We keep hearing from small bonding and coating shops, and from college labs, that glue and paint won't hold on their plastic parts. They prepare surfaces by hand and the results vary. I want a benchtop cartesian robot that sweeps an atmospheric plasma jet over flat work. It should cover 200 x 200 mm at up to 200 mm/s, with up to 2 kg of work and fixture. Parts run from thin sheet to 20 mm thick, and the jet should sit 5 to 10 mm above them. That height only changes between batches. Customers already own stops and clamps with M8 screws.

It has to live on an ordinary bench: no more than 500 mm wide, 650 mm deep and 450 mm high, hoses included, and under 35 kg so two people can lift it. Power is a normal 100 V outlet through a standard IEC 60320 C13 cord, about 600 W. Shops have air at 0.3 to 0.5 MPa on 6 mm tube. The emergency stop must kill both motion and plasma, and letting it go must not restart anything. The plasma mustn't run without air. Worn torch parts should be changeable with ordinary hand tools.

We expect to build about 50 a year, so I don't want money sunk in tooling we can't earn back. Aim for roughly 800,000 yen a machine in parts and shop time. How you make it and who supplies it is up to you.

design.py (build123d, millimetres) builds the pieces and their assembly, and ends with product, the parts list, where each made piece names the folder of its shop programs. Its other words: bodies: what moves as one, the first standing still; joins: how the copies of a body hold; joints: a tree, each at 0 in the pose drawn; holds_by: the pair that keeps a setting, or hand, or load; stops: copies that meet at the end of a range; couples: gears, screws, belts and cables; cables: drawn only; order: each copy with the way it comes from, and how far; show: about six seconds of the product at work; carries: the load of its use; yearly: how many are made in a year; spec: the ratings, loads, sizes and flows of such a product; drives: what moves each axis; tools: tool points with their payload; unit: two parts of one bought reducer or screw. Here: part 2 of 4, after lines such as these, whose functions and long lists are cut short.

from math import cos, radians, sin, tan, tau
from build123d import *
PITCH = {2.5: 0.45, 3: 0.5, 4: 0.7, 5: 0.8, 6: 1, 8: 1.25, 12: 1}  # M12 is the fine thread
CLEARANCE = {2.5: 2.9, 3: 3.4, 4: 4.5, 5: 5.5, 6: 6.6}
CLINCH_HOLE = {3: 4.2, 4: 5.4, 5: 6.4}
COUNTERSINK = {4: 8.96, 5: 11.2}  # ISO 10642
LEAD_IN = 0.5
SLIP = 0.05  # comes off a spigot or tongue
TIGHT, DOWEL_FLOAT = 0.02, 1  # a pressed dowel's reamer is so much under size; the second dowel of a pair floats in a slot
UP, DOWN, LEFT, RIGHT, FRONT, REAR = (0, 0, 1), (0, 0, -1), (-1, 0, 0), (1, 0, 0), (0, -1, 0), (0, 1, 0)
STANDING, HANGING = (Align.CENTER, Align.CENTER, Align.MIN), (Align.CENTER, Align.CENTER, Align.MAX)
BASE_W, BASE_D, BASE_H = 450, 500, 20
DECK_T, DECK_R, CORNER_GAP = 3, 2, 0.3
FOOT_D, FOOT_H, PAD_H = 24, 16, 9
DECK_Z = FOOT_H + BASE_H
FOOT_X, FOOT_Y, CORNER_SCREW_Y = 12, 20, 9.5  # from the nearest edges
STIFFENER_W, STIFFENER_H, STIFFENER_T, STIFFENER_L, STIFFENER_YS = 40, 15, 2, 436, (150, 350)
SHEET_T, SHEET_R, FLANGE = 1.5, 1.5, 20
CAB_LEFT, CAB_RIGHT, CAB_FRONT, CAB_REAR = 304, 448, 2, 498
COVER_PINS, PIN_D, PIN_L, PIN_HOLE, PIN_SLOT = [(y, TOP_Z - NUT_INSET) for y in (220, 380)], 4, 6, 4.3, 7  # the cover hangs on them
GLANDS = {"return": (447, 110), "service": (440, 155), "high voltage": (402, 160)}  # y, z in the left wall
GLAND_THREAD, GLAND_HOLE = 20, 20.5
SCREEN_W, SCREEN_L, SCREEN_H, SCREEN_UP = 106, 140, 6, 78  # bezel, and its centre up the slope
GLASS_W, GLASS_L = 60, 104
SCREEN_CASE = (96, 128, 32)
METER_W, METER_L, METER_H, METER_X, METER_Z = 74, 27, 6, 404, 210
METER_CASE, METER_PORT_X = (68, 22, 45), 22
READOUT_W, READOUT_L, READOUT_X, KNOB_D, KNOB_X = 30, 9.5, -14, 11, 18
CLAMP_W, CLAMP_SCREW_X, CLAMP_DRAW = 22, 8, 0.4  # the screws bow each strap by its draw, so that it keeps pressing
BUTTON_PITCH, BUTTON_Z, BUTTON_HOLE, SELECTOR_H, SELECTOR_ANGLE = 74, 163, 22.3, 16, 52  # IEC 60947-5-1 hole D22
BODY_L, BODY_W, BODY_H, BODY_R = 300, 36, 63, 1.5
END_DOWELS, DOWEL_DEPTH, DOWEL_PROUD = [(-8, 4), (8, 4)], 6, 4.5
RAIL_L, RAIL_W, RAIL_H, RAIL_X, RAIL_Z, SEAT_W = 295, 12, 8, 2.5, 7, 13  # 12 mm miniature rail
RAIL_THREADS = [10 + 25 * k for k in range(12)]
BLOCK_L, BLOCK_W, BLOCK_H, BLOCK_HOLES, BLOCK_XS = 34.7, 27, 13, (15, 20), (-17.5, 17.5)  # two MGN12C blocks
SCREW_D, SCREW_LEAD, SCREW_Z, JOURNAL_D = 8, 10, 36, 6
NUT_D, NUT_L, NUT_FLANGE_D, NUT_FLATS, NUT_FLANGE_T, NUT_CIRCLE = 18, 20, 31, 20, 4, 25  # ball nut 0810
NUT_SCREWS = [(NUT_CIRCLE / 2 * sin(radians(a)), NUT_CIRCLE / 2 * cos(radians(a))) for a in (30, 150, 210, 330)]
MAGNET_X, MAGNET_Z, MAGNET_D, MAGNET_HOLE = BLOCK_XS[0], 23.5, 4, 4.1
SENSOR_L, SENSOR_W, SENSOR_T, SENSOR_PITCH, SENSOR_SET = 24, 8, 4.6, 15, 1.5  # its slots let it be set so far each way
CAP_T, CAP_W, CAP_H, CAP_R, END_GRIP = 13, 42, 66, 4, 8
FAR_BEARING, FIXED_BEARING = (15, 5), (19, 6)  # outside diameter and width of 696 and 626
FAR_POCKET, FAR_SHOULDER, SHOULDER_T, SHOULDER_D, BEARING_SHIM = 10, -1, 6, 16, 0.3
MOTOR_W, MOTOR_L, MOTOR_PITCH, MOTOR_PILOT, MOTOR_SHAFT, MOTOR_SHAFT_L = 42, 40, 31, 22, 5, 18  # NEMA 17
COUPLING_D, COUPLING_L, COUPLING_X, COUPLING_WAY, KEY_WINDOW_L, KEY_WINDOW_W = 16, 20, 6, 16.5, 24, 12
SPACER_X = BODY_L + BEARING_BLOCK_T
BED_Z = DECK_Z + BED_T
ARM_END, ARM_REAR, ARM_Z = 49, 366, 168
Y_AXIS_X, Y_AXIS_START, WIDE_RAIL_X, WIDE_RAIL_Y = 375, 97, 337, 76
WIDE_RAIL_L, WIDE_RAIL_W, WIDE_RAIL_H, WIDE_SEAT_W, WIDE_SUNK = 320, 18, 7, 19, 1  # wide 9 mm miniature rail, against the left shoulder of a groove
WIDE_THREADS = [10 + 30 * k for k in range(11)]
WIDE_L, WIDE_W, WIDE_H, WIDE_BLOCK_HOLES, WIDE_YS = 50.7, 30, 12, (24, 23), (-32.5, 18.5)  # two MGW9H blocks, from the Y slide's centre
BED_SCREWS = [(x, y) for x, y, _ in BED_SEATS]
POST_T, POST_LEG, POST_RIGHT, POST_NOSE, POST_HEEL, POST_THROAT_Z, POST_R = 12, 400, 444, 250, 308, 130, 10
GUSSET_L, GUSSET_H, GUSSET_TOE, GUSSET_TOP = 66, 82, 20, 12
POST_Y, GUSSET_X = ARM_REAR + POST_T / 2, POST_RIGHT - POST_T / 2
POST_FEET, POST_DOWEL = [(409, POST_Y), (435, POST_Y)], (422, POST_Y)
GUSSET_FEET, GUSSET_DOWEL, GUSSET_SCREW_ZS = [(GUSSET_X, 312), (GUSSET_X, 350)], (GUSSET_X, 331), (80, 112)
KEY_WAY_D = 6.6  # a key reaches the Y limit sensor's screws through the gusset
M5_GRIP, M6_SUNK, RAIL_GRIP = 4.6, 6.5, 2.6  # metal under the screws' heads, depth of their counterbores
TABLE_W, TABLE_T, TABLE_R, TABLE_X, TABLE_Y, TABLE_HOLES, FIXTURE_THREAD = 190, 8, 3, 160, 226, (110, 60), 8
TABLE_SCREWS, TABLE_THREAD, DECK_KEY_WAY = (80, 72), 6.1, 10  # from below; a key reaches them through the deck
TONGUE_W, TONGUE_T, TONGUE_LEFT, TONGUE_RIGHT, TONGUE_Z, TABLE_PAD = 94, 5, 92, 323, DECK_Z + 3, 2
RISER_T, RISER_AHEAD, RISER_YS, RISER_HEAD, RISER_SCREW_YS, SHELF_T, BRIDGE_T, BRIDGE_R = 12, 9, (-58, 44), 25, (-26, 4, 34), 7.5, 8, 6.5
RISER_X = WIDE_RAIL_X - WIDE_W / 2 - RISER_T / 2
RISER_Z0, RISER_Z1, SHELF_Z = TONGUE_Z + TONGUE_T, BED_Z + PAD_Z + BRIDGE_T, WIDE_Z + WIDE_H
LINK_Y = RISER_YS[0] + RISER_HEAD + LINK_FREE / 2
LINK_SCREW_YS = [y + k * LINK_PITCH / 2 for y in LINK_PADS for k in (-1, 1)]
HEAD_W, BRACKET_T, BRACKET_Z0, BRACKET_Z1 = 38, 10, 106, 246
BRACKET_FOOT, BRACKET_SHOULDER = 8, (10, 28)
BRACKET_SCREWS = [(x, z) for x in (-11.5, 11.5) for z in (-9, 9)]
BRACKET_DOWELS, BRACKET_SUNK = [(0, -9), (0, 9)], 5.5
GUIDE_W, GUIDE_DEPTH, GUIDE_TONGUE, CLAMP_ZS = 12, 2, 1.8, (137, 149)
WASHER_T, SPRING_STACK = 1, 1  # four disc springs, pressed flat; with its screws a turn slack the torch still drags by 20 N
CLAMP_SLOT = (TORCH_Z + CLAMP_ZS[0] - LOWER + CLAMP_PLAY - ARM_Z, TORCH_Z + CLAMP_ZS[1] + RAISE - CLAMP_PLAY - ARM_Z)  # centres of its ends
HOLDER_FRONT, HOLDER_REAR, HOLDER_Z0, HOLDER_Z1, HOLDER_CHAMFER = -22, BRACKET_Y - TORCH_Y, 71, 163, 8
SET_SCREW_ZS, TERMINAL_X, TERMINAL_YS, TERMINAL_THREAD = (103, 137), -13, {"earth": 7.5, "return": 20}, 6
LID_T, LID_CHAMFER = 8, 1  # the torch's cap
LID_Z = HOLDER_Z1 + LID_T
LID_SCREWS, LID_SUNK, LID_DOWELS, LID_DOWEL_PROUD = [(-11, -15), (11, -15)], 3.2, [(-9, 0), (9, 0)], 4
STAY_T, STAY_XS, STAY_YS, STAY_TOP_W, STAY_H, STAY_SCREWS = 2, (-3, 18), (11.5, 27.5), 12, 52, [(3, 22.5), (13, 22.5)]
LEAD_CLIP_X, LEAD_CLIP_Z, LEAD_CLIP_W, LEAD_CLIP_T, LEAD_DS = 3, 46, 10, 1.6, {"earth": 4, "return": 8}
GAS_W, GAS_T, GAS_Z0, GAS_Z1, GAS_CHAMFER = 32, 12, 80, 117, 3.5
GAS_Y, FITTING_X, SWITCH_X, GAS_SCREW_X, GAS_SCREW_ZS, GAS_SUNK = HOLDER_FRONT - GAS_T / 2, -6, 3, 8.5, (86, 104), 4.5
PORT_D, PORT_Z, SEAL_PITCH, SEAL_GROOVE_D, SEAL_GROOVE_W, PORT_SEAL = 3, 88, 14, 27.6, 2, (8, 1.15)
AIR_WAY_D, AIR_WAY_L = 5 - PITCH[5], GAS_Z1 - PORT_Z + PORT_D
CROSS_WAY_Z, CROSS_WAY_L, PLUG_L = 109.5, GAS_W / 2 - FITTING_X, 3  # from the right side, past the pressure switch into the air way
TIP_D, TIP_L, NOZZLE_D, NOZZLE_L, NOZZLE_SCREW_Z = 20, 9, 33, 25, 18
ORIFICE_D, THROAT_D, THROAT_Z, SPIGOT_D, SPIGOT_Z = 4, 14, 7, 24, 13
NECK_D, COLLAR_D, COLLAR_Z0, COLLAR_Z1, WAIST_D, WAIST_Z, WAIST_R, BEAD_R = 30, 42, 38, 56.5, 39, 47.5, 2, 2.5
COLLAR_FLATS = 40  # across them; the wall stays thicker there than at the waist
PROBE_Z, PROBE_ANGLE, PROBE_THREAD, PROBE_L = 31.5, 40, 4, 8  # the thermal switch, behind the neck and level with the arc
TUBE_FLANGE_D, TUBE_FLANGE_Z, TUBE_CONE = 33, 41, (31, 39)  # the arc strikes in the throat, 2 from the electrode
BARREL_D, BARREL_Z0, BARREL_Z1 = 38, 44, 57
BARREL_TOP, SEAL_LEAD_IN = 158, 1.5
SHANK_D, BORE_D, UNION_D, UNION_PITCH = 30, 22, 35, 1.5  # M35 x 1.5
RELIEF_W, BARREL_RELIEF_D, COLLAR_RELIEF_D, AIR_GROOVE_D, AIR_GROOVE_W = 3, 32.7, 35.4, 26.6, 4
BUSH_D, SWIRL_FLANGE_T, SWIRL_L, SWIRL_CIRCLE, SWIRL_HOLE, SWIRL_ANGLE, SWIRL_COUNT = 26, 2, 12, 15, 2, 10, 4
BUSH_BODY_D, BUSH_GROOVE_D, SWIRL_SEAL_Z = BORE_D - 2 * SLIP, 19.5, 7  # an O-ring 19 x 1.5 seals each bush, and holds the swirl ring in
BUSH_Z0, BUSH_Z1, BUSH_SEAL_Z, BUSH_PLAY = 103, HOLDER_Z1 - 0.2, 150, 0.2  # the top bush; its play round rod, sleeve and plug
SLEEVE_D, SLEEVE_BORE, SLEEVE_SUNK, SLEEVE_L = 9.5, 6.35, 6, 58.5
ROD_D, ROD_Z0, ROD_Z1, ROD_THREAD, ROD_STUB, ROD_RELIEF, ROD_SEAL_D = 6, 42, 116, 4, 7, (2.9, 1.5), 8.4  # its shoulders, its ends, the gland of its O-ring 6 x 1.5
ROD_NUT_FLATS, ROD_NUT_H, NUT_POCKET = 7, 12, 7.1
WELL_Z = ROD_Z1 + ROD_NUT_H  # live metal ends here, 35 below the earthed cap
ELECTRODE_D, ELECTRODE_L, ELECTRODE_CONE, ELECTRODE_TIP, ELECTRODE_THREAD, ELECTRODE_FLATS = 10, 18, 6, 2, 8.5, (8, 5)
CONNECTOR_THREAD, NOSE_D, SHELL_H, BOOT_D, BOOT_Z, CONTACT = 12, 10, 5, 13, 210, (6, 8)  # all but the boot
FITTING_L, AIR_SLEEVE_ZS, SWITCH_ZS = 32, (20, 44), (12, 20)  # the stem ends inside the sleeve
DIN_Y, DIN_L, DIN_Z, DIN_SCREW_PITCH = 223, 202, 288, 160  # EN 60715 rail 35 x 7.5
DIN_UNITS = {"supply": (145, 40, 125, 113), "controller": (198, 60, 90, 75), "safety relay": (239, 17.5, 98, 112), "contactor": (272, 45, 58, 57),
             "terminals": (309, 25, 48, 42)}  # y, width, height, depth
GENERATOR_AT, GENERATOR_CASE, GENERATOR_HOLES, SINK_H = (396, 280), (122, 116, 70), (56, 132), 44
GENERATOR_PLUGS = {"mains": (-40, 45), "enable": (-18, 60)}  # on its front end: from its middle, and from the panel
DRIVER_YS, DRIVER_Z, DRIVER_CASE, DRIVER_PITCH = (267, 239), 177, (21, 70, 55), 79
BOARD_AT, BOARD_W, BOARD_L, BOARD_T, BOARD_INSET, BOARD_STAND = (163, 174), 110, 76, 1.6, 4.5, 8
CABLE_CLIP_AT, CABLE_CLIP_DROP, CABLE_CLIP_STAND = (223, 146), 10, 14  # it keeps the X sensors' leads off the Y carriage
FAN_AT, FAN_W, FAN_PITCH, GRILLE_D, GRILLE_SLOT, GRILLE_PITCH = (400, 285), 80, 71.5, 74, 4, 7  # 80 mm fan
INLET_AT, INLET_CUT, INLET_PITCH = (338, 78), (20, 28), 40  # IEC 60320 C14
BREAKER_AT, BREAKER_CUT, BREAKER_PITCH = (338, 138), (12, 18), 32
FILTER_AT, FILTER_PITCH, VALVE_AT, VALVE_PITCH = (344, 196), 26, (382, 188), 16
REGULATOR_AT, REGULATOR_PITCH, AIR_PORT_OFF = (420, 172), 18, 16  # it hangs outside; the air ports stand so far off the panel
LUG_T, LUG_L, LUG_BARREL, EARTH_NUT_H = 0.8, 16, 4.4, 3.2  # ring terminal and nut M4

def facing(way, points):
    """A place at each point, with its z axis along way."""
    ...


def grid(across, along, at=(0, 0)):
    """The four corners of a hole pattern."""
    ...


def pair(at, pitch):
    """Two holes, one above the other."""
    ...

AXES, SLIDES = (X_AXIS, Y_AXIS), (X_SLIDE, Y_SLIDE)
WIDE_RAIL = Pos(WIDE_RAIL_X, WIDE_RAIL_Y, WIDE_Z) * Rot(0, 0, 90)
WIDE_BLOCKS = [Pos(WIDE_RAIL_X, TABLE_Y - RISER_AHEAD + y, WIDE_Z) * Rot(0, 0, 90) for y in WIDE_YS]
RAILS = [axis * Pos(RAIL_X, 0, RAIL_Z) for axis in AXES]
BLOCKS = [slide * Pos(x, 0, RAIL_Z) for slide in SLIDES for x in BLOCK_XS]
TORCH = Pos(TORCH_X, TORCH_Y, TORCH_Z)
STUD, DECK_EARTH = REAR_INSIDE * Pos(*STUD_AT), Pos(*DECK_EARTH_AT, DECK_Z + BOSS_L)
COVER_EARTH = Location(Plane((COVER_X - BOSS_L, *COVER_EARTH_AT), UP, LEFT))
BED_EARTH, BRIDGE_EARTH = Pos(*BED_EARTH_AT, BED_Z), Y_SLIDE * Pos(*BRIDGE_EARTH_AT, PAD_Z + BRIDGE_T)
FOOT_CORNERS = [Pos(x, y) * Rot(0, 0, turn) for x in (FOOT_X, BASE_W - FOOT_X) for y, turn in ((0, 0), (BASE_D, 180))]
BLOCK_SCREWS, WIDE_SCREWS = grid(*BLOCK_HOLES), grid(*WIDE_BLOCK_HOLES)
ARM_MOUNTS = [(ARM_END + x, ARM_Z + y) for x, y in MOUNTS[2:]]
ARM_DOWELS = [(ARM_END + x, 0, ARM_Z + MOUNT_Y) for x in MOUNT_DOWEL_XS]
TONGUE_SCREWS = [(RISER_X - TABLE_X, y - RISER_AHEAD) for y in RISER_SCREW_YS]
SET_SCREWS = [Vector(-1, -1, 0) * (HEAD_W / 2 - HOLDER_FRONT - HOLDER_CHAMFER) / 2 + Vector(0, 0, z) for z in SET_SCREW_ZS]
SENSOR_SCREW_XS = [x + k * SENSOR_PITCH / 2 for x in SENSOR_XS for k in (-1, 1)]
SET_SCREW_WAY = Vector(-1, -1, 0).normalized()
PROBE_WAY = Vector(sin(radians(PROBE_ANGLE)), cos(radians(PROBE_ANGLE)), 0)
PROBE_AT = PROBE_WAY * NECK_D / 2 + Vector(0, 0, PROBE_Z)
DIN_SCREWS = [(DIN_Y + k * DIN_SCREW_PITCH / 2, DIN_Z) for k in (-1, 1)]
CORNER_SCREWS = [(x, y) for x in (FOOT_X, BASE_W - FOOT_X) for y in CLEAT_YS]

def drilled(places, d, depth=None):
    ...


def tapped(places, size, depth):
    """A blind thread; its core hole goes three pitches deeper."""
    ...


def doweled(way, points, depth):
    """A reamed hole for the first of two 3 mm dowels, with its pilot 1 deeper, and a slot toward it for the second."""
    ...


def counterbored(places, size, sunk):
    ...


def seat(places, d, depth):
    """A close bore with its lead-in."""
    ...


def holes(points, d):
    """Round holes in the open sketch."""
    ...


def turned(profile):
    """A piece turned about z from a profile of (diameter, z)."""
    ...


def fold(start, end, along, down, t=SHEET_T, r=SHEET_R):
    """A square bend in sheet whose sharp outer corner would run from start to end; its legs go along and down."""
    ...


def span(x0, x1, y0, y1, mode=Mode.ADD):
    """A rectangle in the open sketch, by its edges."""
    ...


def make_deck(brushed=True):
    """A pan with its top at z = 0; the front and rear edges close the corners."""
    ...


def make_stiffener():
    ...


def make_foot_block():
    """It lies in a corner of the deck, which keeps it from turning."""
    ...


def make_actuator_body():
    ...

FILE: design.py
def make_post():
    """It reaches over the Y axis and out through the window, behind the arm, which two dowels lay level."""
    top, low = ARM_Z + BODY_W / 2, ARM_Z - BODY_W / 2
    with BuildPart() as post:
        with BuildSketch(Plane.XZ) as outline:
            Polygon((POST_LEG, BED_Z), (POST_RIGHT, BED_Z), (POST_RIGHT, top), (POST_NOSE, top), (POST_NOSE, low), (POST_HEEL, low),
                    (POST_LEG, POST_THROAT_Z), align=None)
            fillet(outline.vertices().filter_by(lambda v: POST_NOSE < v.X < POST_RIGHT and v.Y > BED_Z), POST_R)
        extrude(amount=-POST_T)
        counterbored(facing(REAR, [(x, POST_T, z) for x, z in ARM_MOUNTS]), 5, POST_T - M5_GRIP)
        doweled(FRONT, ARM_DOWELS, DOWEL_DEPTH)
        drilled(facing(REAR, [(GUSSET_X, POST_T, z) for z in GUSSET_SCREW_ZS]), CLEARANCE[6])
        tapped(facing(DOWN, [(x, POST_T / 2, BED_Z) for x, _ in POST_FEET]), 6, 14)
        drilled(facing(DOWN, [(POST_DOWEL[0], POST_T / 2, BED_Z)]), 4, 7)
    return post.part


def make_gusset():
    with BuildPart() as gusset:
        with BuildSketch(Plane.YZ):
            Polygon((-GUSSET_L, 0), (0, 0), (0, GUSSET_H), (-GUSSET_TOP, GUSSET_H), (-GUSSET_L, GUSSET_TOE), align=None)
            holes([(Y_AXIS_START + x - ARM_REAR, MAGNET_Z) for x in SENSOR_SCREW_XS[2:]], KEY_WAY_D)
        extrude(amount=POST_T / 2, both=True)
        tapped(facing(DOWN, [(0, y - ARM_REAR, 0) for _, y in GUSSET_FEET]), 6, 14)
        drilled(facing(DOWN, [(0, GUSSET_DOWEL[1] - ARM_REAR, 0)]), 4, 7)
        tapped(facing(REAR, [(0, 0, z - BED_Z) for z in GUSSET_SCREW_ZS]), 6, 15)
    return gusset.part


def make_riser():
    """The tongue hangs under it, its shelf rides on the wide rail, and the drive link takes it by its head."""
    (front, rear), height, shelf = RISER_YS, RISER_Z1 - RISER_Z0, SHELF_Z - RISER_Z0
    with BuildPart() as riser:
        with BuildSketch(Plane.YZ):
            Polygon((front, 0), (rear, 0), (rear, shelf + SHELF_T), (front + RISER_HEAD, height), (front, height), align=None)
        extrude(amount=RISER_T / 2, both=True)
        with BuildSketch(Plane.YZ.offset(RISER_T / 2)):
            span(front, rear, shelf, shelf + SHELF_T)
        extrude(amount=WIDE_W)
        drilled(facing(DOWN, [(WIDE_RAIL_X - RISER_X + x, middle + y, shelf) for middle in WIDE_YS for y, x in WIDE_SCREWS]), CLEARANCE[3])
        tapped(facing(DOWN, [(0, y, 0) for y in RISER_SCREW_YS]), 5, 12.5)
        tapped(facing(UP, [(0, LINK_Y + y, height) for y in LINK_SCREW_YS[:2]]), 4, 8)
    return riser.part


def make_tongue():
    with BuildPart() as tongue:
        with BuildSketch() as outline:
            span(TONGUE_LEFT - TABLE_X, TONGUE_RIGHT - TABLE_X, -TONGUE_W / 2, TONGUE_W / 2)
            fillet(outline.vertices(), TABLE_R)
        extrude(amount=TONGUE_T)
        for size, points in ((5, TONGUE_SCREWS), (4, grid(*TABLE_SCREWS))):
            with Locations(*facing(DOWN, [(x, y, 0) for x, y in points])):
                CounterSinkHole(CLEARANCE[size] / 2, COUNTERSINK[size] / 2, counter_sink_angle=90)
    return tongue.part


def make_table():
    """A pad under it stands on the tongue. Its four open threads take the work's stops and clamps."""
    with BuildPart() as table:
        with BuildSketch():
            RectangleRounded(2 * (TABLE_X - TONGUE_LEFT), TONGUE_W, TABLE_R)
        extrude(amount=TABLE_PAD)
        with BuildSketch(Plane.XY.offset(TABLE_PAD)):
            RectangleRounded(TABLE_W, TABLE_W, TABLE_R)
        extrude(amount=TABLE_T)
        drilled([Pos(x, y) for x, y in grid(*TABLE_HOLES)], FIXTURE_THREAD)
        tapped(facing(DOWN, [(x, y, 0) for x, y in grid(*TABLE_SCREWS)]), 4, TABLE_THREAD)
    return table.part


# Torch

def make_torch_bracket():
    """Its front is at y = 0 and the arm's centre at z = 0. The holder slides in its groove, and the slot ends the travel."""
    half, low, top = HEAD_W / 2, BRACKET_Z0 - ARM_Z, BRACKET_Z1 - ARM_Z
    with BuildPart() as bracket:
        with BuildSketch(Plane.XZ):
            Polygon((BRACKET_FOOT - half, low), (half - BRACKET_FOOT, low), (half, low + BRACKET_FOOT), (half, top - BRACKET_SHOULDER[1]),
                    (half - BRACKET_SHOULDER[0], top), (-half, top), (-half, low + BRACKET_FOOT), align=None)
            with Locations((0, sum(CLAMP_SLOT) / 2)):
                SlotCenterToCenter(CLAMP_SLOT[1] - CLAMP_SLOT[0], CLEARANCE[5], rotation=90, mode=Mode.SUBTRACT)
        extrude(amount=-BRACKET_T)
        with BuildSketch(Plane.XZ):
            span(-GUIDE_W / 2, GUIDE_W / 2, low, top)
        extrude(amount=-GUIDE_DEPTH, mode=Mode.SUBTRACT)
        counterbored(facing(FRONT, [(x, 0, z) for x, z in BRACKET_SCREWS]), 4, BRACKET_SUNK)
        doweled(FRONT, [(x, 0, z) for x, z in BRACKET_DOWELS], BRACKET_T)
    return bracket.part


def holder_outline():
    with BuildSketch() as outline:
        span(-HEAD_W / 2, HEAD_W / 2, HOLDER_FRONT, HOLDER_REAR)
        chamfer(outline.vertices().group_by(Axis.Y)[0], HOLDER_CHAMFER)
    return outline.sketch


def make_torch_holder():
    outline = holder_outline()
    with BuildPart() as holder:
        with BuildSketch(Plane.XY.offset(HOLDER_Z0)):
            add(outline)
            span((SLIP - GUIDE_W) / 2, (GUIDE_W - SLIP) / 2, HOLDER_REAR, HOLDER_REAR + GUIDE_TONGUE)
        extrude(amount=HOLDER_Z1 - HOLDER_Z0)
        seat(facing(DOWN, [(0, 0, HOLDER_Z0)]), SHANK_D, HOLDER_Z1 - HOLDER_Z0)
        drilled(facing(SET_SCREW_WAY, SET_SCREWS), 5, 10)
        drilled(facing(FRONT, [(FITTING_X, HOLDER_FRONT, PORT_Z)]), PORT_D, 12)
        tapped(facing(FRONT, [(GAS_SCREW_X, HOLDER_FRONT, z) for z in GAS_SCREW_ZS]), 3, 5.5)
        tapped(facing(REAR, [(0, HOLDER_REAR + GUIDE_TONGUE, z) for z in CLAMP_ZS]), 5, 9)
        tapped(facing(UP, [(x, y, HOLDER_Z1) for x, y in LID_SCREWS]), 3, 8)
        tapped(facing(UP, [(x, y, HOLDER_Z1) for x, y in STAY_SCREWS]), 4, 7.5)
    return holder.part


def make_torch_cap():
    """It shuts the high voltage into the earthed holder, holds and keys the top bush, and takes the plug, the return lead and the earth wire."""
    outline = holder_outline()
    with BuildPart() as cap:
        with BuildSketch():
            add(outline)
        extrude(amount=LID_T)
        chamfer(cap.edges().group_by(Axis.Z)[-1], LID_CHAMFER)
        drilled([Pos(0, 0)], CONNECTOR_THREAD)
        drilled([Pos(TERMINAL_X, y) for y in TERMINAL_YS.values()], TERMINAL_THREAD)
        drilled([Pos(x, y) for x, y in LID_DOWELS], 3 - TIGHT)
        drilled([Pos(x, y) for x, y in STAY_SCREWS], CLEARANCE[4])
        counterbored([Pos(x, y, LID_T) for x, y in LID_SCREWS], 3, LID_SUNK)
    return cap.part


def make_lead_stay():
    """An angle on the torch's cap. Its two clips take the sway of the return lead and the earth wire off their terminals."""
    (left, right), (front, rear), bend = STAY_XS, STAY_YS, 2 * STAY_T
    with BuildPart() as stay:
        with BuildSketch():
            span(left, right, front + bend, rear)
            holes(STAY_SCREWS, CLEARANCE[4])
        extrude(amount=STAY_T)
        fold((left, front, 0), (right, front, 0), REAR, UP, STAY_T, STAY_T)
        with BuildSketch(Plane.XZ.offset(-front)) as upright:
            Polygon((left, bend), (right, bend), (right, 3 * bend), (left + STAY_TOP_W, STAY_H), (left, STAY_H), align=None)
            fillet(upright.vertices().group_by(Axis.Y)[-1], 3)
            holes([(LEAD_CLIP_X, LEAD_CLIP_Z)], CLEARANCE[4])
        extrude(amount=-STAY_T)
    return stay.part


def make_gas_block():
    """It leads the air from the fitting on its top into the holder; a plugged cross way takes its pressure to a switch."""
    with BuildPart() as block:
        with BuildSketch(Plane.XY.offset(GAS_Z0)) as section:
            span(-GAS_W / 2, GAS_W / 2, HOLDER_FRONT - GAS_T, HOLDER_FRONT)
            chamfer(section.vertices().group_by(Axis.Y)[0], GAS_CHAMFER)
        extrude(amount=GAS_Z1 - GAS_Z0)
        tapped(facing(UP, [(FITTING_X, GAS_Y, GAS_Z1)]), 5, 6)
        drilled(facing(UP, [(FITTING_X, GAS_Y, GAS_Z1)]), AIR_WAY_D, AIR_WAY_L)
        with Locations((FITTING_X, GAS_Y, GAS_Z1 - AIR_WAY_L)):
            Cone(0, AIR_WAY_D / 2, AIR_WAY_D / 2 / tan(radians(59)), align=HANGING, mode=Mode.SUBTRACT)
        tapped(facing(UP, [(SWITCH_X, GAS_Y, GAS_Z1)]), 5, 6)
        tapped(facing(RIGHT, [(GAS_W / 2, GAS_Y, CROSS_WAY_Z)]), 3, PLUG_L + 1)
        drilled(facing(RIGHT, [(GAS_W / 2, GAS_Y, CROSS_WAY_Z)]), 3 - PITCH[3], CROSS_WAY_L)
        with Locations(*facing(REAR, [(FITTING_X, HOLDER_FRONT, PORT_Z)])):
            CounterBoreHole(PORT_D / 2, PORT_SEAL[0] / 2, PORT_SEAL[1], GAS_T / 2)
        counterbored(facing(FRONT, [(GAS_SCREW_X, HOLDER_FRONT - GAS_T, z) for z in GAS_SCREW_ZS]), 3, GAS_SUNK)
    return block.part


def groove(d, z, width, outer):
    """Four corners of a turned groove, rising."""
    return [(outer, z - width / 2), (d, z - width / 2), (d, z + width / 2), (outer, z + width / 2)]


def make_torch_barrel():
    """Air comes in by the groove between the two O-rings."""
    shank, relief, mouth, recess = SHANK_D - SLIP, BARREL_RELIEF_D, BORE_D + 2 * LEAD_IN, BARREL_Z0 + SWIRL_FLANGE_T
    with BuildPart() as barrel:
        turned([(UNION_D - 2, BARREL_Z0), (UNION_D, BARREL_Z0 + 1), (UNION_D, BARREL_Z1 - RELIEF_W), (relief, BARREL_Z1 - RELIEF_W), (relief, BARREL_Z1),
                (BARREL_D, BARREL_Z1), (BARREL_D, HOLDER_Z0), (shank, HOLDER_Z0),
                *groove(SEAL_GROOVE_D, PORT_Z - SEAL_PITCH / 2, SEAL_GROOVE_W, shank), *groove(AIR_GROOVE_D, PORT_Z, AIR_GROOVE_W, shank),
                *groove(SEAL_GROOVE_D, PORT_Z + SEAL_PITCH / 2, SEAL_GROOVE_W, shank),
                (shank, BARREL_TOP - LEAD_IN), (shank - 2 * LEAD_IN, BARREL_TOP), (mouth, BARREL_TOP), (BORE_D, BARREL_TOP - SEAL_LEAD_IN),
                (BORE_D, recess + SEAL_LEAD_IN), (mouth, recess), (BUSH_D + BUSH_PLAY, recess), (BUSH_D + BUSH_PLAY, BARREL_Z0)])
        drilled(facing(FRONT, [(0, 0, PORT_Z)]), PORT_D)
    return barrel.part


def make_collar():
    """A union nut that draws the discharge tube against the barrel; outside it has two round beads, with two flats for a spanner."""
    with BuildPart() as collar:
        with BuildSketch(Plane.XZ) as section:
            span(0, COLLAR_D / 2, COLLAR_Z0, COLLAR_Z1)
            holes([(WAIST_D / 2 + WAIST_R, WAIST_Z)], 2 * WAIST_R)
            fillet(section.vertices().group_by(Axis.X)[-1], BEAD_R)
            span(0, (NECK_D + 0.2) / 2, COLLAR_Z0, TUBE_FLANGE_Z, Mode.SUBTRACT)
            span(0, COLLAR_RELIEF_D / 2, TUBE_FLANGE_Z, TUBE_FLANGE_Z + RELIEF_W, Mode.SUBTRACT)
            span(0, UNION_D / 2, TUBE_FLANGE_Z, COLLAR_Z1, Mode.SUBTRACT)
        revolve(axis=Axis.Z)
        with Locations((0, 0, COLLAR_Z0)), GridLocations(COLLAR_FLATS + COLLAR_D, 0, 2, 1):
            Box(COLLAR_D, COLLAR_D, COLLAR_Z1 - COLLAR_Z0, align=STANDING, mode=Mode.SUBTRACT)
    return collar.part


def make_discharge_tube():
    spigot, end = SPIGOT_D - SLIP, SPIGOT_Z + 0.3
    with BuildPart() as tube:
        turned([(spigot - 2 * LEAD_IN, end), (spigot, end + LEAD_IN), (spigot, NOZZLE_L), (NECK_D, NOZZLE_L), (NECK_D, TUBE_FLANGE_Z),
                (TUBE_FLANGE_D, TUBE_FLANGE_Z), (TUBE_FLANGE_D, BARREL_Z0), (BORE_D, BARREL_Z0), (BORE_D, TUBE_CONE[1]),
                (THROAT_D, TUBE_CONE[0]), (THROAT_D, end)])
        tapped(facing(PROBE_WAY, [PROBE_AT]), 3, PROBE_THREAD)
    return tube.part


def make_nozzle():
    cone = (THROAT_D - ORIFICE_D) / 2 / tan(radians(59))
    with BuildPart() as nozzle:
        turned([(TIP_D - 2, 0), (TIP_D, 1), (TIP_D, TIP_L), (NOZZLE_D - 3, TIP_L), (NOZZLE_D, TIP_L + 1.5), (NOZZLE_D, NOZZLE_L),
                (SPIGOT_D, NOZZLE_L), (SPIGOT_D, SPIGOT_Z), (THROAT_D, SPIGOT_Z), (THROAT_D, THROAT_Z), (ORIFICE_D, THROAT_Z - cone), (ORIFICE_D, 0)])
        drilled(facing(FRONT, [(0, -NOZZLE_D / 2, NOZZLE_SCREW_Z)]), 4, 8)
    return nozzle.part


def make_electrode():
    """It seats on the rod's shoulder, clear of the swirl ring, and has two flats for a spanner."""
    flats, long = ELECTRODE_FLATS
    with BuildPart() as electrode:
        turned([(0, 0), (ELECTRODE_TIP, 0), (ELECTRODE_D, ELECTRODE_CONE), (ELECTRODE_D, ELECTRODE_L), (0, ELECTRODE_L)])
        with Locations((0, 0, ELECTRODE_L)), GridLocations(0, flats + ELECTRODE_D, 1, 2):
            Box(ELECTRODE_D, ELECTRODE_D, long, align=HANGING, mode=Mode.SUBTRACT)
        tapped(facing(UP, [(0, 0, ELECTRODE_L)]), ROD_THREAD, ELECTRODE_THREAD)
    return electrode.part


def make_electrode_rod():
    """Its lower shoulder is at z = 0. Both ends are alike; the O-ring seals on its plain shank."""
    neck, relief = ROD_RELIEF
    end = [(0, -ROD_STUB), (ROD_THREAD - 2 * LEAD_IN, -ROD_STUB), (ROD_THREAD, LEAD_IN - ROD_STUB), (ROD_THREAD, -relief), (neck, -relief), (neck, 0),
           (ROD_D - 2 * LEAD_IN, 0), (ROD_D, LEAD_IN)]
    with BuildPart() as rod:
        turned(end + [(d, ROD_Z1 - ROD_Z0 - z) for d, z in reversed(end)])
    return rod.part


def swirl_jets():
    """The middle of each slanted jet, with its z axis along the jet."""
    return [Rot(0, 0, 360 * k / SWIRL_COUNT) * Pos(SWIRL_CIRCLE / 2, 0, SWIRL_L / 2) * Rot(SWIRL_ANGLE, 0, 0) for k in range(SWIRL_COUNT)]


def make_swirl_ring():
    """It centres the rod and carries the alumina sleeve."""
    hole, cup = ROD_D + BUSH_PLAY, SLEEVE_D + BUSH_PLAY
    with BuildPart() as ring:
        turned([(hole, 0), (BUSH_D, 0), (BUSH_D, SWIRL_FLANGE_T), (BUSH_BODY_D, SWIRL_FLANGE_T), *groove(BUSH_GROOVE_D, SWIRL_SEAL_Z, SEAL_GROOVE_W, BUSH_BODY_D),
                (BUSH_BODY_D, SWIRL_L - LEAD_IN), (BUSH_BODY_D - 2 * LEAD_IN, SWIRL_L), (cup, SWIRL_L), (cup, SWIRL_L - SLEEVE_SUNK), (hole, SWIRL_L - SLEEVE_SUNK)])
        drilled(swirl_jets(), SWIRL_HOLE)
    return ring.part


def make_top_bush():
    """The rod hangs by its nut in a hexagon at the foot of the plug's well. The alumina sleeve shuts the rod's O-ring in from below."""
    hole, cup, well, floor = ROD_D + BUSH_PLAY, SLEEVE_D + BUSH_PLAY, NOSE_D + BUSH_PLAY, BUSH_Z0 + SLEEVE_SUNK
    with BuildPart() as bush:
        turned([(cup, BUSH_Z0), (BUSH_BODY_D - 2 * LEAD_IN, BUSH_Z0), (BUSH_BODY_D, BUSH_Z0 + LEAD_IN), *groove(BUSH_GROOVE_D, BUSH_SEAL_Z, SEAL_GROOVE_W, BUSH_BODY_D),
                (BUSH_BODY_D, BARREL_TOP), (BUSH_D, BARREL_TOP), (BUSH_D, BUSH_Z1), (well + 2 * LEAD_IN, BUSH_Z1), (well, BUSH_Z1 - LEAD_IN), (well, WELL_Z), (hole, WELL_Z),
                (hole, floor + SEAL_GROOVE_W), (ROD_SEAL_D, floor + SEAL_GROOVE_W), (ROD_SEAL_D, floor), (cup, floor)])
        with BuildSketch(Plane.XY.offset(ROD_Z1)):
            RegularPolygon(NUT_POCKET / 2, 6, major_radius=False)
        extrude(amount=ROD_NUT_H, mode=Mode.SUBTRACT)
        drilled([Pos(x, y, BUSH_Z1) for x, y in LID_DOWELS], 3 + 2 * SLIP, LID_DOWEL_PROUD + 0.2)
    return bush.part


# Bought parts. Screws, bearings, guides, ball screws and motors have their catalogue sizes.

def brick(x0, x1, y0, y1, z0, z1, mode=Mode.ADD):
    with Locations((x0, y0, z0)):
        Box(x1 - x0, y1 - y0, z1 - z0, align=Align.MIN, mode=mode)


def peg(d, z0, z1, at=(0, 0), mode=Mode.ADD):
    with Locations((*at, z0)):
        Cylinder(d / 2, z1 - z0, align=STANDING, mode=mode)


def hexagon(flats, z0, z1, mode=Mode.ADD):
    with BuildSketch(Plane.XY.offset(z0)) as section:
        RegularPolygon(flats / 2, 6, major_radius=False)
    extrude(section.sketch, z1 - z0, mode=mode)


def socket(way, point, d, length):
    """A plug or tube fitting that stands on a unit's face."""
    with Locations(*facing(way, [point])):
        Cylinder(d / 2, length, align=STANDING)


def make_ring(bore, outside, z0, z1):
    with BuildPart() as ring:
        peg(outside, z0, z1)
        if bore:
            peg(bore, z0, z1, mode=Mode.SUBTRACT)
    return ring.part


def shank(d, length):
    return [(0, -length), (0.76 * d, -length), (d, 0.12 * d - length)]


def make_cap_screw(d, length):
    """ISO 4762"""
    head, key = {3: (5.5, 2.5), 4: (7, 3), 5: (8.5, 4), 6: (10, 5)}[d]
    with BuildPart() as screw:
        turned([*shank(d, length), (d, 0), (head, 0), (head, 0.9 * d), (head - 0.18 * d, d), (0, d)])
        hexagon(key, 0.45 * d, d, Mode.SUBTRACT)
    return screw.part


def make_button_screw(d, length):
    """ISO 7380"""
    head, high, key = {2.5: (4.7, 1.4, 1.5), 3: (5.7, 1.65, 2), 4: (7.6, 2.2, 2.5)}[d]
    with BuildPart() as screw:
        turned([*shank(d, length), (d, 0), (head, 0), (head, 0.15 * high), (0.84 * head, 0.55 * high), (0.42 * head, high), (0, high)])
        hexagon(key, 0.4 * high, high, Mode.SUBTRACT)
    return screw.part


def make_countersunk_screw(d, length):
    """ISO 10642"""
    cone = (COUNTERSINK[d] - d) / 2
    with BuildPart() as screw:
        turned([*shank(d, length), (d, -cone), (COUNTERSINK[d], 0), (0, 0)])
        hexagon({4: 2.5, 5: 3}[d], -0.71 * cone, 0, Mode.SUBTRACT)
    return screw.part


def make_set_screw(d, length):
    """ISO 4026"""
    with BuildPart() as screw:
        turned([*shank(d, length), (d, 0), (0, 0)])
        hexagon(d / 2, -0.39 * length, 0, Mode.SUBTRACT)
    return screw.part


def make_dowel(d, length):
    """ISO 2338"""
    with BuildPart() as dowel:
        Cylinder(d / 2, length, align=STANDING)
        chamfer(dowel.edges().filter_by(GeomType.CIRCLE), d / 10)
    return dowel.part


def make_nut(d, flats, high):
    with BuildPart() as nut:
        turned([(d, 0), (flats, 0), (1.16 * flats, 0.06 * flats), (1.16 * flats, high - 0.06 * flats), (flats, high), (d, high)])
        hexagon(flats + 0.01, 0, high, Mode.INTERSECT)
    return nut.part


def make_clinch_nut(d):
    with BuildPart() as nut:
        peg({3: 6.3, 4: 7.9, 5: 8.7}[d], 0, 1.5 if d == 3 else 2)
        peg(CLINCH_HOLE[d], -0.9, 0)
        Hole(d / 2)
    return nut.part


def make_lock_nut():
    """Its nose bears on the inner ring alone; its set screw and pad are left undrawn"""
    with BuildPart() as nut:
        turned([(JOURNAL_D, 0), (9.5, 0), (9.5, 0.5), (13.5, 0.5), (13.5, 5), (JOURNAL_D, 5)])
        brick(-6, 6, -6, 6, 0, 5, Mode.INTERSECT)
    return nut.part


def make_lug():
    """A ring terminal with its barrel toward +x."""
    with BuildPart() as lug:
        with BuildSketch():
            Circle(4)
            span(0, LUG_L / 2, -2, 2)
            holes([(0, 0)], 4.3)
        extrude(amount=LUG_T)
        socket(LEFT, (LUG_L, 0, LUG_BARREL / 2), LUG_BARREL, 9)
    return lug.part


def make_cable_clip():
    with BuildPart() as clip:
        brick(-4, 4, -CABLE_CLIP_DROP, 5, 0, 2)
        brick(-4, 4, -CABLE_CLIP_DROP - 4, 4 - CABLE_CLIP_DROP, 0, CABLE_CLIP_STAND + 4)
        drilled([Pos(0, 0)], CLEARANCE[4])
        drilled(facing(RIGHT, [(0, -CABLE_CLIP_DROP, CABLE_CLIP_STAND)]), 5.5)
    return clip.part


def make_lead_clip(d, stand):
    """A rubber-lined P-clip round a lead of that diameter, whose middle stands so far off its seat."""
    eye = (TERMINAL_X - LEAD_CLIP_X, stand)
    with BuildPart() as clip:
        with BuildSketch(Plane.XZ):
            span(eye[0], LEAD_CLIP_W / 2, 0, LEAD_CLIP_T)
            with Locations(eye):
                Circle(stand - 0.1)
            holes([eye], d + 0.4)  # as before it is drawn shut
        extrude(amount=LEAD_CLIP_W / 2, both=True)
        drilled([Pos(0, 0)], CLEARANCE[4])
    return clip.part


def make_locating_pin():
    with BuildPart() as pin:
        turned([(0, 0), (PIN_D, 0), (PIN_D, PIN_L - 2), (PIN_D - 1.5, PIN_L), (0, PIN_L)])
    return pin.part


def make_e_clip():
    """DIN 6799 size 5, open toward +x"""
    with BuildPart() as clip:
        with BuildSketch():
            Circle(5.5)
            Circle(2.5, mode=Mode.SUBTRACT)
            span(0, 6, -2.1, 2.1, Mode.SUBTRACT)
        extrude(amount=0.7)
    return clip.part


def make_o_ring(bore, cord):
    with BuildPart() as ring:
        Torus((bore + cord) / 2, cord / 2)
    return ring.part


def make_foot():
    with BuildPart() as foot:
        peg(FOOT_D, 0, PAD_H)
        fillet(foot.edges().filter_by(GeomType.CIRCLE), 3)
        peg(8, PAD_H, FOOT_H + 14)
    return foot.part


def make_rail(length, width, height, threads):
    """Tapped from below."""
    with BuildPart() as rail:
        brick(0, length, -width / 2, width / 2, 0, height)
        for y in (-width / 2, width / 2 - 1):
            brick(0, length, y, y + 1, height - 3.5, height - 1.5, Mode.SUBTRACT)
        drilled(facing(DOWN, [(x, 0, 0) for x in threads]), 4)
    return rail.part

def make_guide_block(length, width, height, rail_w, rail_h, screws, depth):
    with BuildPart() as block:
        brick(-length / 2, length / 2, -width / 2, width / 2, 3, height)
        brick(-length, length, -rail_w / 2 - 0.03, rail_w / 2 + 0.03, 0, rail_h + 0.03, Mode.SUBTRACT)
        for y in (-rail_w / 2 - 0.1, rail_w / 2 - 0.9):
            brick(-length / 2, length / 2, y, y + 1, rail_h - 3.47, rail_h - 1.53)
        drilled(facing(UP, [(x, y, height) for x, y in screws]), 3, depth)
    return block.part


def make_ball_screw():
    """Along z, with its ends finished by its maker: a ring groove at the free end, M6 x 0.75 and a 5 mm stub at the fixed end."""
    ring, shoulder = FAR_SHOULDER - FAR_BEARING[1], BODY_L + SHOULDER_T
    with BuildPart() as screw:  # its ball track is left plain
        turned([(0, ring - 2.5), (JOURNAL_D, ring - 2.5), *groove(5, ring - 0.375, 0.75, JOURNAL_D), (JOURNAL_D, FAR_SHOULDER), (SCREW_D, FAR_SHOULDER),
                (SCREW_D, shoulder), (JOURNAL_D, shoulder), (JOURNAL_D, SPACER_X + 4), (MOTOR_SHAFT, SPACER_X + 4), (MOTOR_SHAFT, SPACER_X + 15), (0, SPACER_X + 15)])
    return screw.part


def make_ball_nut():
    """Along z; the flange stands on z = 0."""
    with BuildPart() as nut:
        with BuildSketch():
            Circle(NUT_FLANGE_D / 2)
            Rectangle(NUT_FLATS, NUT_FLANGE_D, mode=Mode.INTERSECT)
            holes(NUT_SCREWS, CLEARANCE[3])
        extrude(amount=NUT_FLANGE_T)
        peg(NUT_D - 0.02, -NUT_L, 0)
        Hole(SCREW_D / 2 + 0.03)
    return nut.part


def make_coupling():
    with BuildPart() as coupling:
        turned([(MOTOR_SHAFT, 0), (COUPLING_D, 0), *groove(COUPLING_D - 5, 8, 0.8, COUPLING_D), *groove(COUPLING_D - 5, 12, 0.8, COUPLING_D),
                (COUPLING_D, COUPLING_L), (MOTOR_SHAFT, COUPLING_L)])
        drilled(facing(REAR, [(5, COUPLING_D / 2, z) for z in (3.5, COUPLING_L - 3.5)]), 4, 5)
    return coupling.part


def make_motor():
    """Its face is at z = 0 and its body above; the rotor turns in its bore."""
    with BuildPart() as motor:
        with BuildSketch() as section:
            Rectangle(MOTOR_W, MOTOR_W)
            chamfer(section.vertices(), 4)
        extrude(amount=MOTOR_L)
        peg(MOTOR_PILOT - 0.03, -2, 0)
        brick(-8, 8, MOTOR_W / 2, MOTOR_W / 2 + 6, MOTOR_L - 12, MOTOR_L - 2)
        peg(MOTOR_SHAFT + 0.1, -2, MOTOR_L - 2, mode=Mode.SUBTRACT)
        peg(26.1, 7.95, MOTOR_L - 7.95, mode=Mode.SUBTRACT)
        drilled(facing(DOWN, [(x, y, 0) for x, y in grid(MOTOR_PITCH, MOTOR_PITCH)]), 3, 4.5)
    return motor.part


def make_rotor():
    with BuildPart() as rotor:
        peg(MOTOR_SHAFT, -MOTOR_SHAFT_L, MOTOR_L - 3)
        peg(26, 8, MOTOR_L - 8)
    return rotor.part


def make_sensor():
    with BuildPart() as sensor:
        with BuildSketch():
            Rectangle(SENSOR_L, SENSOR_W)
            with GridLocations(SENSOR_PITCH, 0, 2, 1):
                SlotCenterToCenter(2 * SENSOR_SET, 2.7, mode=Mode.SUBTRACT)
        extrude(amount=SENSOR_T)
    return sensor.part


def make_screen():
    width, length, depth = SCREEN_CASE
    with BuildPart() as screen:
        with BuildSketch():
            RectangleRounded(SCREEN_W, SCREEN_L, 2)
        extrude(amount=SCREEN_H - 2)
        with BuildSketch(Plane.XY.offset(1.5)):
            RectangleRounded(SCREEN_W, SCREEN_L, 2)
            RectangleRounded(SCREEN_W - 1.6, SCREEN_L - 1.6, 1.2, mode=Mode.SUBTRACT)
        extrude(amount=0.8, mode=Mode.SUBTRACT)  # the seam between bezel and gasket
        with BuildSketch():
            RectangleRounded(SCREEN_W - 4, SCREEN_L - 4, 1.5)
        extrude(amount=SCREEN_H + 1)
        brick(5 - SCREEN_W / 2, SCREEN_W / 2 - 5, 5 - SCREEN_L / 2, SCREEN_L / 2 - 5, SCREEN_H, SCREEN_H + 1, Mode.SUBTRACT)
        brick(-GLASS_W / 2, GLASS_W / 2, -GLASS_L / 2, GLASS_L / 2, SCREEN_H - 1, SCREEN_H, Mode.SUBTRACT)
        brick(-GLASS_W / 2 - 2, GLASS_W / 2 + 2, -GLASS_L / 2 - 2, GLASS_L / 2 + 2, SCREEN_H - 3, SCREEN_H - 0.7, Mode.SUBTRACT)
        peg(3, SCREEN_H, SCREEN_H + 0.5, (-40, 42))  # power lamp
        brick(-width / 2, width / 2, -length / 2, length / 2, -depth, 0)
        brick(8, 32, -42, -30, -depth - 8, -depth)  # serial and supply plug
        drilled(facing(DOWN, [(k * CLAMP_SCREW_X, 0, -depth) for k in (-1, 1)]), 4, 8)
    return screen.part


def make_pane(width, length, thickness):
    with BuildPart() as pane:
        Box(width, length, thickness, align=STANDING)
    return pane.part


def make_flow_meter():
    width, length, depth = METER_CASE
    with BuildPart() as meter:
        with BuildSketch():
            RectangleRounded(METER_W, METER_L, 1.5)
        extrude(amount=METER_H)
        brick(3 - METER_W / 2, METER_W / 2 - 3, 3 - METER_L / 2, METER_L / 2 - 3, METER_H - 0.8, METER_H, Mode.SUBTRACT)
        brick(READOUT_X - READOUT_W / 2, READOUT_X + READOUT_W / 2, -READOUT_L / 2, READOUT_L / 2, METER_H - 3, METER_H, Mode.SUBTRACT)
        brick(-width / 2, width / 2, -length / 2, length / 2, -depth, 0)
        for k in (-1, 1):
            peg(10, -depth - 10, -depth, (k * METER_PORT_X, 0))
        peg(4.1, -10, METER_H, (KNOB_X, 0), Mode.SUBTRACT)
        drilled(facing(DOWN, [(k * CLAMP_SCREW_X, 0, -depth) for k in (-1, 1)]), 4, 8)
    return meter.part


def make_flow_knob():
    with BuildPart() as knob:
        turned([(0, -10), (4, -10), (4, METER_H - 0.7), (KNOB_D, METER_H - 0.7), (KNOB_D, METER_H + 4), (KNOB_D - 3, METER_H + 5.5), (0, METER_H + 5.5)])
    return knob.part


def make_button_body(high, rings=()):
    """A 22 mm panel switch with its contact block; the panel's face is at z = 0."""
    with BuildPart() as body:
        turned([(0, -46), (20, -46), (20, -14), (22, -14), (22, 0), (27, 0), (27, 4), (26, 5), (25, 5), *[corner for z in rings for corner in groove(23.6, z, 0.8, 25)],
                (25, high), (12.1, high), (12.1, -8), (0, -8)])
    return body.part


def make_mushroom():
    with BuildPart() as mushroom:
        peg(30, 10, 20.5)
        fillet(mushroom.edges().group_by(Axis.Z)[-1], 6.5)
        peg(16, 10, 22)
        fillet(mushroom.edges().group_by(Axis.Z)[-1], 1.2)
        peg(12, -4, 10)
    return mushroom.part


def make_selector_hub():
    with BuildPart() as hub:
        peg(12, -8, SELECTOR_H + 0.1)
        peg(23, SELECTOR_H + 0.1, SELECTOR_H + 2)
        with BuildSketch(Plane.XY.offset(SELECTOR_H + 2)):
            SlotOverall(25, 7.5, rotation=SELECTOR_ANGLE)
        extrude(amount=3)
    return hub.part


def make_selector_knob():
    """The green grip on the hub's bar."""
    with BuildPart() as knob:
        with BuildSketch(Plane.XY.offset(SELECTOR_H + 5)):
            SlotOverall(25, 7.5, rotation=SELECTOR_ANGLE)
        extrude(amount=2)
        fillet(knob.edges().group_by(Axis.Z)[-1], 1)
    return knob.part


SERVICE_LINES = {"air": (6, (-3, 0)), "earth": (4, (3.5, 2.5)), "pressure": (2.5, (3.5, -3)), "probe": (2.5, (-0.5, -5.5))}  # diameter, place in the gland


def make_gland(lines):
    """M20 x 1.5, its thread toward -z; lines gives the holes in its seal."""
    with BuildPart() as gland:
        turned([(0, -9), (GLAND_THREAD, -9), (GLAND_THREAD, 0), (22, 0), (22, 7), (26, 7), (26, 22), (20, 28), (0, 28)])
        hexagon(24, 0, 4)
        for d, at in lines:
            peg(d + 0.4, -9, 28, at, Mode.SUBTRACT)  # as before the cap squeezes the seal onto the line
    return gland.part


def make_terminal(stem, d, length):
    """A lead's end that screws into the torch's cap: thread, hexagon stem and sleeve."""
    with BuildPart() as end:
        peg(TERMINAL_THREAD, -LID_T, 0)
        hexagon(8, 0, stem)
        turned([(0, stem), (d, stem), (d, stem + length - 1), (d - 2, stem + length), (0, stem + length)])
    return end.part


def make_thermal_switch():
    with BuildPart() as switch:
        peg(3, -3, 0)
        hexagon(6, 0, 3)
        peg(5.5, 3, PROBE_L)
    return switch.part


def make_pressure_stem():
    with BuildPart() as stem:
        peg(5, -4.5, 0)
        hexagon(7, 0, 2.5)
        peg(3.5, 2.5, SWITCH_ZS[0])
        peg(1.5, -4.5, 2, mode=Mode.SUBTRACT)
    return stem.part


def make_pressure_switch():
    low, high = SWITCH_ZS
    with BuildPart() as switch:
        turned([(0, low), (8, low), *groove(6, (low + high) / 2, 2, 8), (8, high - 1), (6, high), (0, high)])
    return switch.part


def make_rod_nut():
    with BuildPart() as nut:
        hexagon(ROD_NUT_FLATS, 0, ROD_NUT_H)
        Hole(ROD_THREAD / 2)
    return nut.part


def make_air_fitting():
    """The tube is pushed into its sleeve, down to the stem; the gasket under its hexagon is left undrawn"""
    sleeve = AIR_SLEEVE_ZS[0]
    with BuildPart() as fitting:
        peg(5, -5, sleeve)
        hexagon(7, 0, 5)
        peg(7, sleeve - 4, sleeve)
        peg(6, sleeve, FITTING_L)
        Hole(1.25)
    return fitting.part


def make_hv_connector():
    """The plug's insulator: a nose that fills the top bush's well, and a boot that grips the lead."""
    with BuildPart() as connector:
        turned([(CONTACT[0], WELL_Z + CONTACT[1]), (CONTACT[0], WELL_Z + 0.3), (NOSE_D - 2, WELL_Z + 0.3), (NOSE_D, WELL_Z + 1.3), (NOSE_D, LID_Z + SHELL_H),
                (BOOT_D, LID_Z + SHELL_H), (BOOT_D, BOOT_Z - 3), (BOOT_D - 3, BOOT_Z), (0, BOOT_Z), (0, WELL_Z + CONTACT[1])])
    return connector.part


def make_connector_shell():
    """The lead's screen ends in it; its hexagon stands on z = 0."""
    with BuildPart() as shell:
        peg(CONNECTOR_THREAD, 1 - LID_T, 0)
        hexagon(14, 0, SHELL_H)
        Hole(NOSE_D / 2)
    return shell.part


def make_din_rail():
    with BuildPart() as rail:
        brick(-DIN_L / 2, DIN_L / 2, -13.5, 13.5, 0, 7.5)
        brick(-DIN_L / 2, DIN_L / 2, -17.5, 17.5, 6.5, 7.5)
        brick(-DIN_L / 2, DIN_L / 2, -12.5, 12.5, 1, 7.5, Mode.SUBTRACT)
        drilled([Pos(y - DIN_Y, 0) for y, _ in DIN_SCREWS], CLEARANCE[4])
    return rail.part


def make_din_unit(name):
    """A case with two sprung catches for the rail, and a terminal strip along its top and bottom."""
    _, width, height, depth = DIN_UNITS[name]
    with BuildPart() as unit:
        brick(-width / 2, width / 2, -height / 2, height / 2, 4.5, 7.5 + depth)
        brick(-width, width, -17.5, 17.5, 6.5, 7.5, Mode.SUBTRACT)
        with BuildSketch(Plane.YZ):
            Polygon((-17.8, 4.5), (17.8, 4.5), (16.9, 6.2), (16.9, 7.5), (-16.9, 7.5), (-16.9, 6.2), align=None)
            with Locations((0, 13)), GridLocations(34, 0, 2, 1):
                Rectangle(1, 12)
            with Locations((0, 11.5)), GridLocations(38.4, 0, 2, 1):
                Rectangle(1, 15)
        extrude(amount=width, both=True, mode=Mode.SUBTRACT)
        for y in (-height / 2, height / 2 - 10):
            brick(-width, width, y, y + 10, depth - 2.5, depth + 7.5, Mode.SUBTRACT)
        count = int(width // 6)
        drilled([Pos((i - (count - 1) / 2) * 5.5, k * (height / 2 - 5), depth - 2.5) for i in range(count) for k in (-1, 1)], 3.5, 2)
    return unit.part


def make_generator():
    """Its heat sink is a tunnel in line with the fan."""
    width, height, depth = GENERATOR_CASE
    with BuildPart() as generator:
        brick(-width / 2, width / 2, -GENERATOR_HOLES[1] / 2 - 6, GENERATOR_HOLES[1] / 2 + 6, 0, 2)
        drilled([Pos(x, y) for x, y in grid(*GENERATOR_HOLES)], CLEARANCE[4])
        brick(-width / 2, width / 2, -height / 2, height / 2, 0, depth + SINK_H)
        with Locations((0, 0, depth)), GridLocations(0, 9.5, 1, 12):
            Box(width, 8, SINK_H - 1.5, align=STANDING, mode=Mode.SUBTRACT)
        socket(FRONT, (GLANDS["high voltage"][0] - GENERATOR_AT[0], -height / 2, 30), 18, 14)
        socket(FRONT, (GLANDS["return"][0] - GENERATOR_AT[0], -height / 2, 46), 18, 10)
        for up, out in GENERATOR_PLUGS.values():
            socket(LEFT, (-width / 2, up, out), 13, 8)
    return generator.part


def make_driver():
    width, height, depth = DRIVER_CASE
    with BuildPart() as driver:
        brick(-width / 2, width / 2, -DRIVER_PITCH / 2 - 4, DRIVER_PITCH / 2 + 4, 0, 2)
        drilled([Pos(x, y) for x, y in pair((0, 0), DRIVER_PITCH)], CLEARANCE[3])
        brick(-width / 2, width / 2, -height / 2, height / 2, 0, depth)
        for y0, y1 in ((-32, -10), (-6, 6), (12, 32)):  # plugs: motor, supply, pulses
            brick(-5, 5, y0, y1, depth, depth + 8)
    return driver.part


def make_board_spacer():
    with BuildPart() as spacer:
        hexagon(5.5, 0, BOARD_STAND)
        peg(3, -5, 0)
        peg(3, 2, BOARD_STAND, mode=Mode.SUBTRACT)
    return spacer.part


def make_fan():
    with BuildPart() as fan:
        with BuildSketch():
            RectangleRounded(FAN_W, FAN_W, 4)
            Circle(38, mode=Mode.SUBTRACT)
            holes(grid(FAN_PITCH, FAN_PITCH), 4)
        extrude(amount=25)
        with PolarLocations(26, 4):
            Box(26, 3, 3, align=STANDING)
        peg(32, 0, 23)
        with Locations((0, 0, 14)), PolarLocations(25, 7):
            Box(22, 20, 1, rotation=(40, 0, 0))
    return fan.part


def make_inlet():
    """The flange lies on the outside of the panel, whose inner face is at z = 0."""
    width, height = INLET_CUT
    with BuildPart() as inlet:
        with BuildSketch(Plane.XY.offset(-SHEET_T)):
            RectangleRounded(width + 4, INLET_PITCH + 10, 5)
            holes(pair((0, 0), INLET_PITCH), CLEARANCE[3])
        extrude(amount=-3)
        with BuildSketch(Plane.XY.offset(-SHEET_T)):
            RectangleRounded(width - 0.6, height - 0.6, 2)
        extrude(amount=22)
        brick(-8, 8, -12, 12, -5, 12, Mode.SUBTRACT)
        for x, y in ((2, -7), (2, 7), (-2, 0)):
            brick(x - 2, x + 2, y - 1, y + 1, -1, 12)
    return inlet.part


def rear_unit(width, height, depth, pitch):
    """A case that two screws hold on the rear panel."""
    brick(-width / 2, width / 2, -height / 2, height / 2, 0, depth)
    drilled([Pos(x, y) for x, y in pair((0, 0), pitch)], 4, 8)


def make_breaker():
    with BuildPart() as breaker:
        rear_unit(18, 42, 36, BREAKER_PITCH)
        brick(-5, 5, -8, 8, -5, 0)
    return breaker.part


def make_noise_filter():
    with BuildPart() as noise_filter:
        rear_unit(36, 50, 28, FILTER_PITCH)
    return noise_filter.part


def make_valve():
    with BuildPart() as valve:
        rear_unit(20, 28, 26, VALVE_PITCH)
        socket(REAR, (0, 14, 13), 20, 22)  # coil
        socket(FRONT, (0, -14, AIR_PORT_OFF), 10, 4)
        socket(UP, (0, -4, 26), 10, 8)
    return valve.part


def make_regulator():
    """The air supply is pushed into its port toward -x."""
    with BuildPart() as regulator:
        rear_unit(28, 30, 30, REGULATOR_PITCH)
        socket(REAR, (0, 15, AIR_PORT_OFF), 20, 26)  # knob
        socket(FRONT, (0, -15, AIR_PORT_OFF), 24, 42)  # filter bowl
        socket(FRONT, (0, -57, AIR_PORT_OFF), 7, 10)  # drain cock
        socket(UP, (0, 0, 30), 26, 4)  # gauge
        for way, x in ((LEFT, -14), (RIGHT, 14)):
            socket(way, (x, 0, AIR_PORT_OFF), 10, 4)
    return regulator.part


def make_bulkhead():
    """An elbow on each side of the panel; both ports look up."""
    ports = (AIR_PORT_OFF, -SHEET_T - AIR_PORT_OFF)
    with BuildPart() as bulkhead:
        hexagon(14, -SHEET_T - 4, -SHEET_T)
        peg(12, -SHEET_T, 9)
        peg(10, ports[1] - 6, ports[0] + 6)
        peg(6, ports[1] - 2, ports[0] + 2, mode=Mode.SUBTRACT)
        drilled(facing(REAR, [(0, 5, z) for z in ports]), 6, 5)
    return bulkhead.part


# Assembly

ALONG = Location(Plane.YZ)  # lays a round part's z along an actuator


def within(frames, places):
    """Each of the places in each of the frames."""
    return [frame * place for frame in frames for place in places]


def on_screw(*xs):
    return within(AXES, [Pos(x, 0, SCREW_Z) * ALONG for x in xs])


def at(places, piece):
    return [place * piece for place in places]


GLAND_PLACES = {name: Location(Plane((CAB_LEFT, y, z), FRONT, LEFT)) for name, (y, z) in GLANDS.items()}
FIXED_BEARING_XS = [BODY_L + SHOULDER_T + k * (FIXED_BEARING[1] + BEARING_SHIM) for k in (0, 1)]  # the shim parts their outer rings, so that the lock nut can take out their play
SHIM_X, LOCK_NUT_X = (x + FIXED_BEARING[1] for x in FIXED_BEARING_XS)
FAR_BEARING_X = FAR_SHOULDER - FAR_BEARING[1]
LID = TORCH * Pos(0, 0, LID_Z)
AIR_FITTING, PRESSURE_SWITCH = (TORCH * Pos(x, GAS_Y, GAS_Z1) for x in (FITTING_X, SWITCH_X))
PROBE = TORCH * facing(PROBE_WAY, [PROBE_AT])[0]
TERMINALS = {name: LID * Pos(TERMINAL_X, y, WASHER_T) for name, y in TERMINAL_YS.items()}
LEAD_CLIPS = {name: LID * Location(Plane((LEAD_CLIP_X, y, LEAD_CLIP_Z), RIGHT, way)) for name, y, way in (("earth", STAY_YS[0], FRONT), ("return", STAY_YS[0] + STAY_T, REAR))}
BEHIND = Pos(0, 0, -SHEET_T)  # from a panel's face to its back
FLIP = Rot(180, 0, 0)
LUGS = {name: point * Pos(0, 0, layer * LUG_T + nuts * EARTH_NUT_H) * Rot(0, 0, turn) for name, point, layer, nuts, turn in (
    ("inlet", STUD, 1, 0, 215), ("torch", STUD, 2, 1, 130), ("terminals", STUD, 3, 1, 95), ("to deck", STUD, 4, 1, 60),
    ("deck", DECK_EARTH, 1, 0, 35), ("to cover", DECK_EARTH, 2, 0, -35), ("cover", COVER_EARTH, 1, 0, 0),
    ("bed", BED_EARTH, 1, 0, -90), ("table", BRIDGE_EARTH, 1, 0, 180))}  # the inlet's earth has a nut of its own

if __name__ == "__main__":
    m4_button, m5_washer, dowel = make_button_screw(4, 8), make_ring(5.3, 10, 0, WASHER_T), make_dowel(3, 10)
    m3x10, m3x12, m4x8, m4x16 = (make_cap_screw(d, length) for d, length in ((3, 10), (3, 12), (4, 8), (4, 16)))
    body_ends = ((LEFT, -END_GRIP), (RIGHT, BODY_L + END_GRIP))
    assembly = Compound(children=[
        Pos(0, 0, DECK_Z) * make_deck(),  # Deck-1
        *at([Pos(BASE_W / 2, y, DECK_Z - DECK_T) * FLIP for y in STIFFENER_YS], make_stiffener()),  # Stiffener
        *at(facing(DOWN, [(x, y, DECK_Z - DECK_T) for x, y in BED_SCREWS]), make_clinch_nut(5)),  # Deck nut
        *at(within(FOOT_CORNERS, [Pos(0, 0, FOOT_H)]), make_foot_block()),  # Foot block
        *at([Pos(x, y, DECK_Z) for x, y in CORNER_SCREWS], make_button_screw(4, 12)),  # Corner screw
        *at(within(FOOT_CORNERS, [Pos(0, FOOT_Y, 0)]), make_foot()),  # Foot
        *at(within(FOOT_CORNERS, [Pos(0, FOOT_Y, FOOT_H - 4)]), make_nut(8, 13, 4)),  # Foot nut

        *at(AXES, make_actuator_body()),  # Actuator body
        *at(RAILS, make_rail(RAIL_L, RAIL_W, RAIL_H, RAIL_THREADS)),  # Guide rail
        *at(BLOCKS, make_guide_block(BLOCK_L, BLOCK_W, BLOCK_H, RAIL_W, RAIL_H, BLOCK_SCREWS, 3.5)),  # Guide block
        WIDE_RAIL * make_rail(WIDE_RAIL_L, WIDE_RAIL_W, WIDE_RAIL_H, WIDE_THREADS),  # Wide rail-1
        *at(WIDE_BLOCKS, make_guide_block(WIDE_L, WIDE_W, WIDE_H, WIDE_RAIL_W, WIDE_RAIL_H, WIDE_SCREWS, 3)),  # Wide block
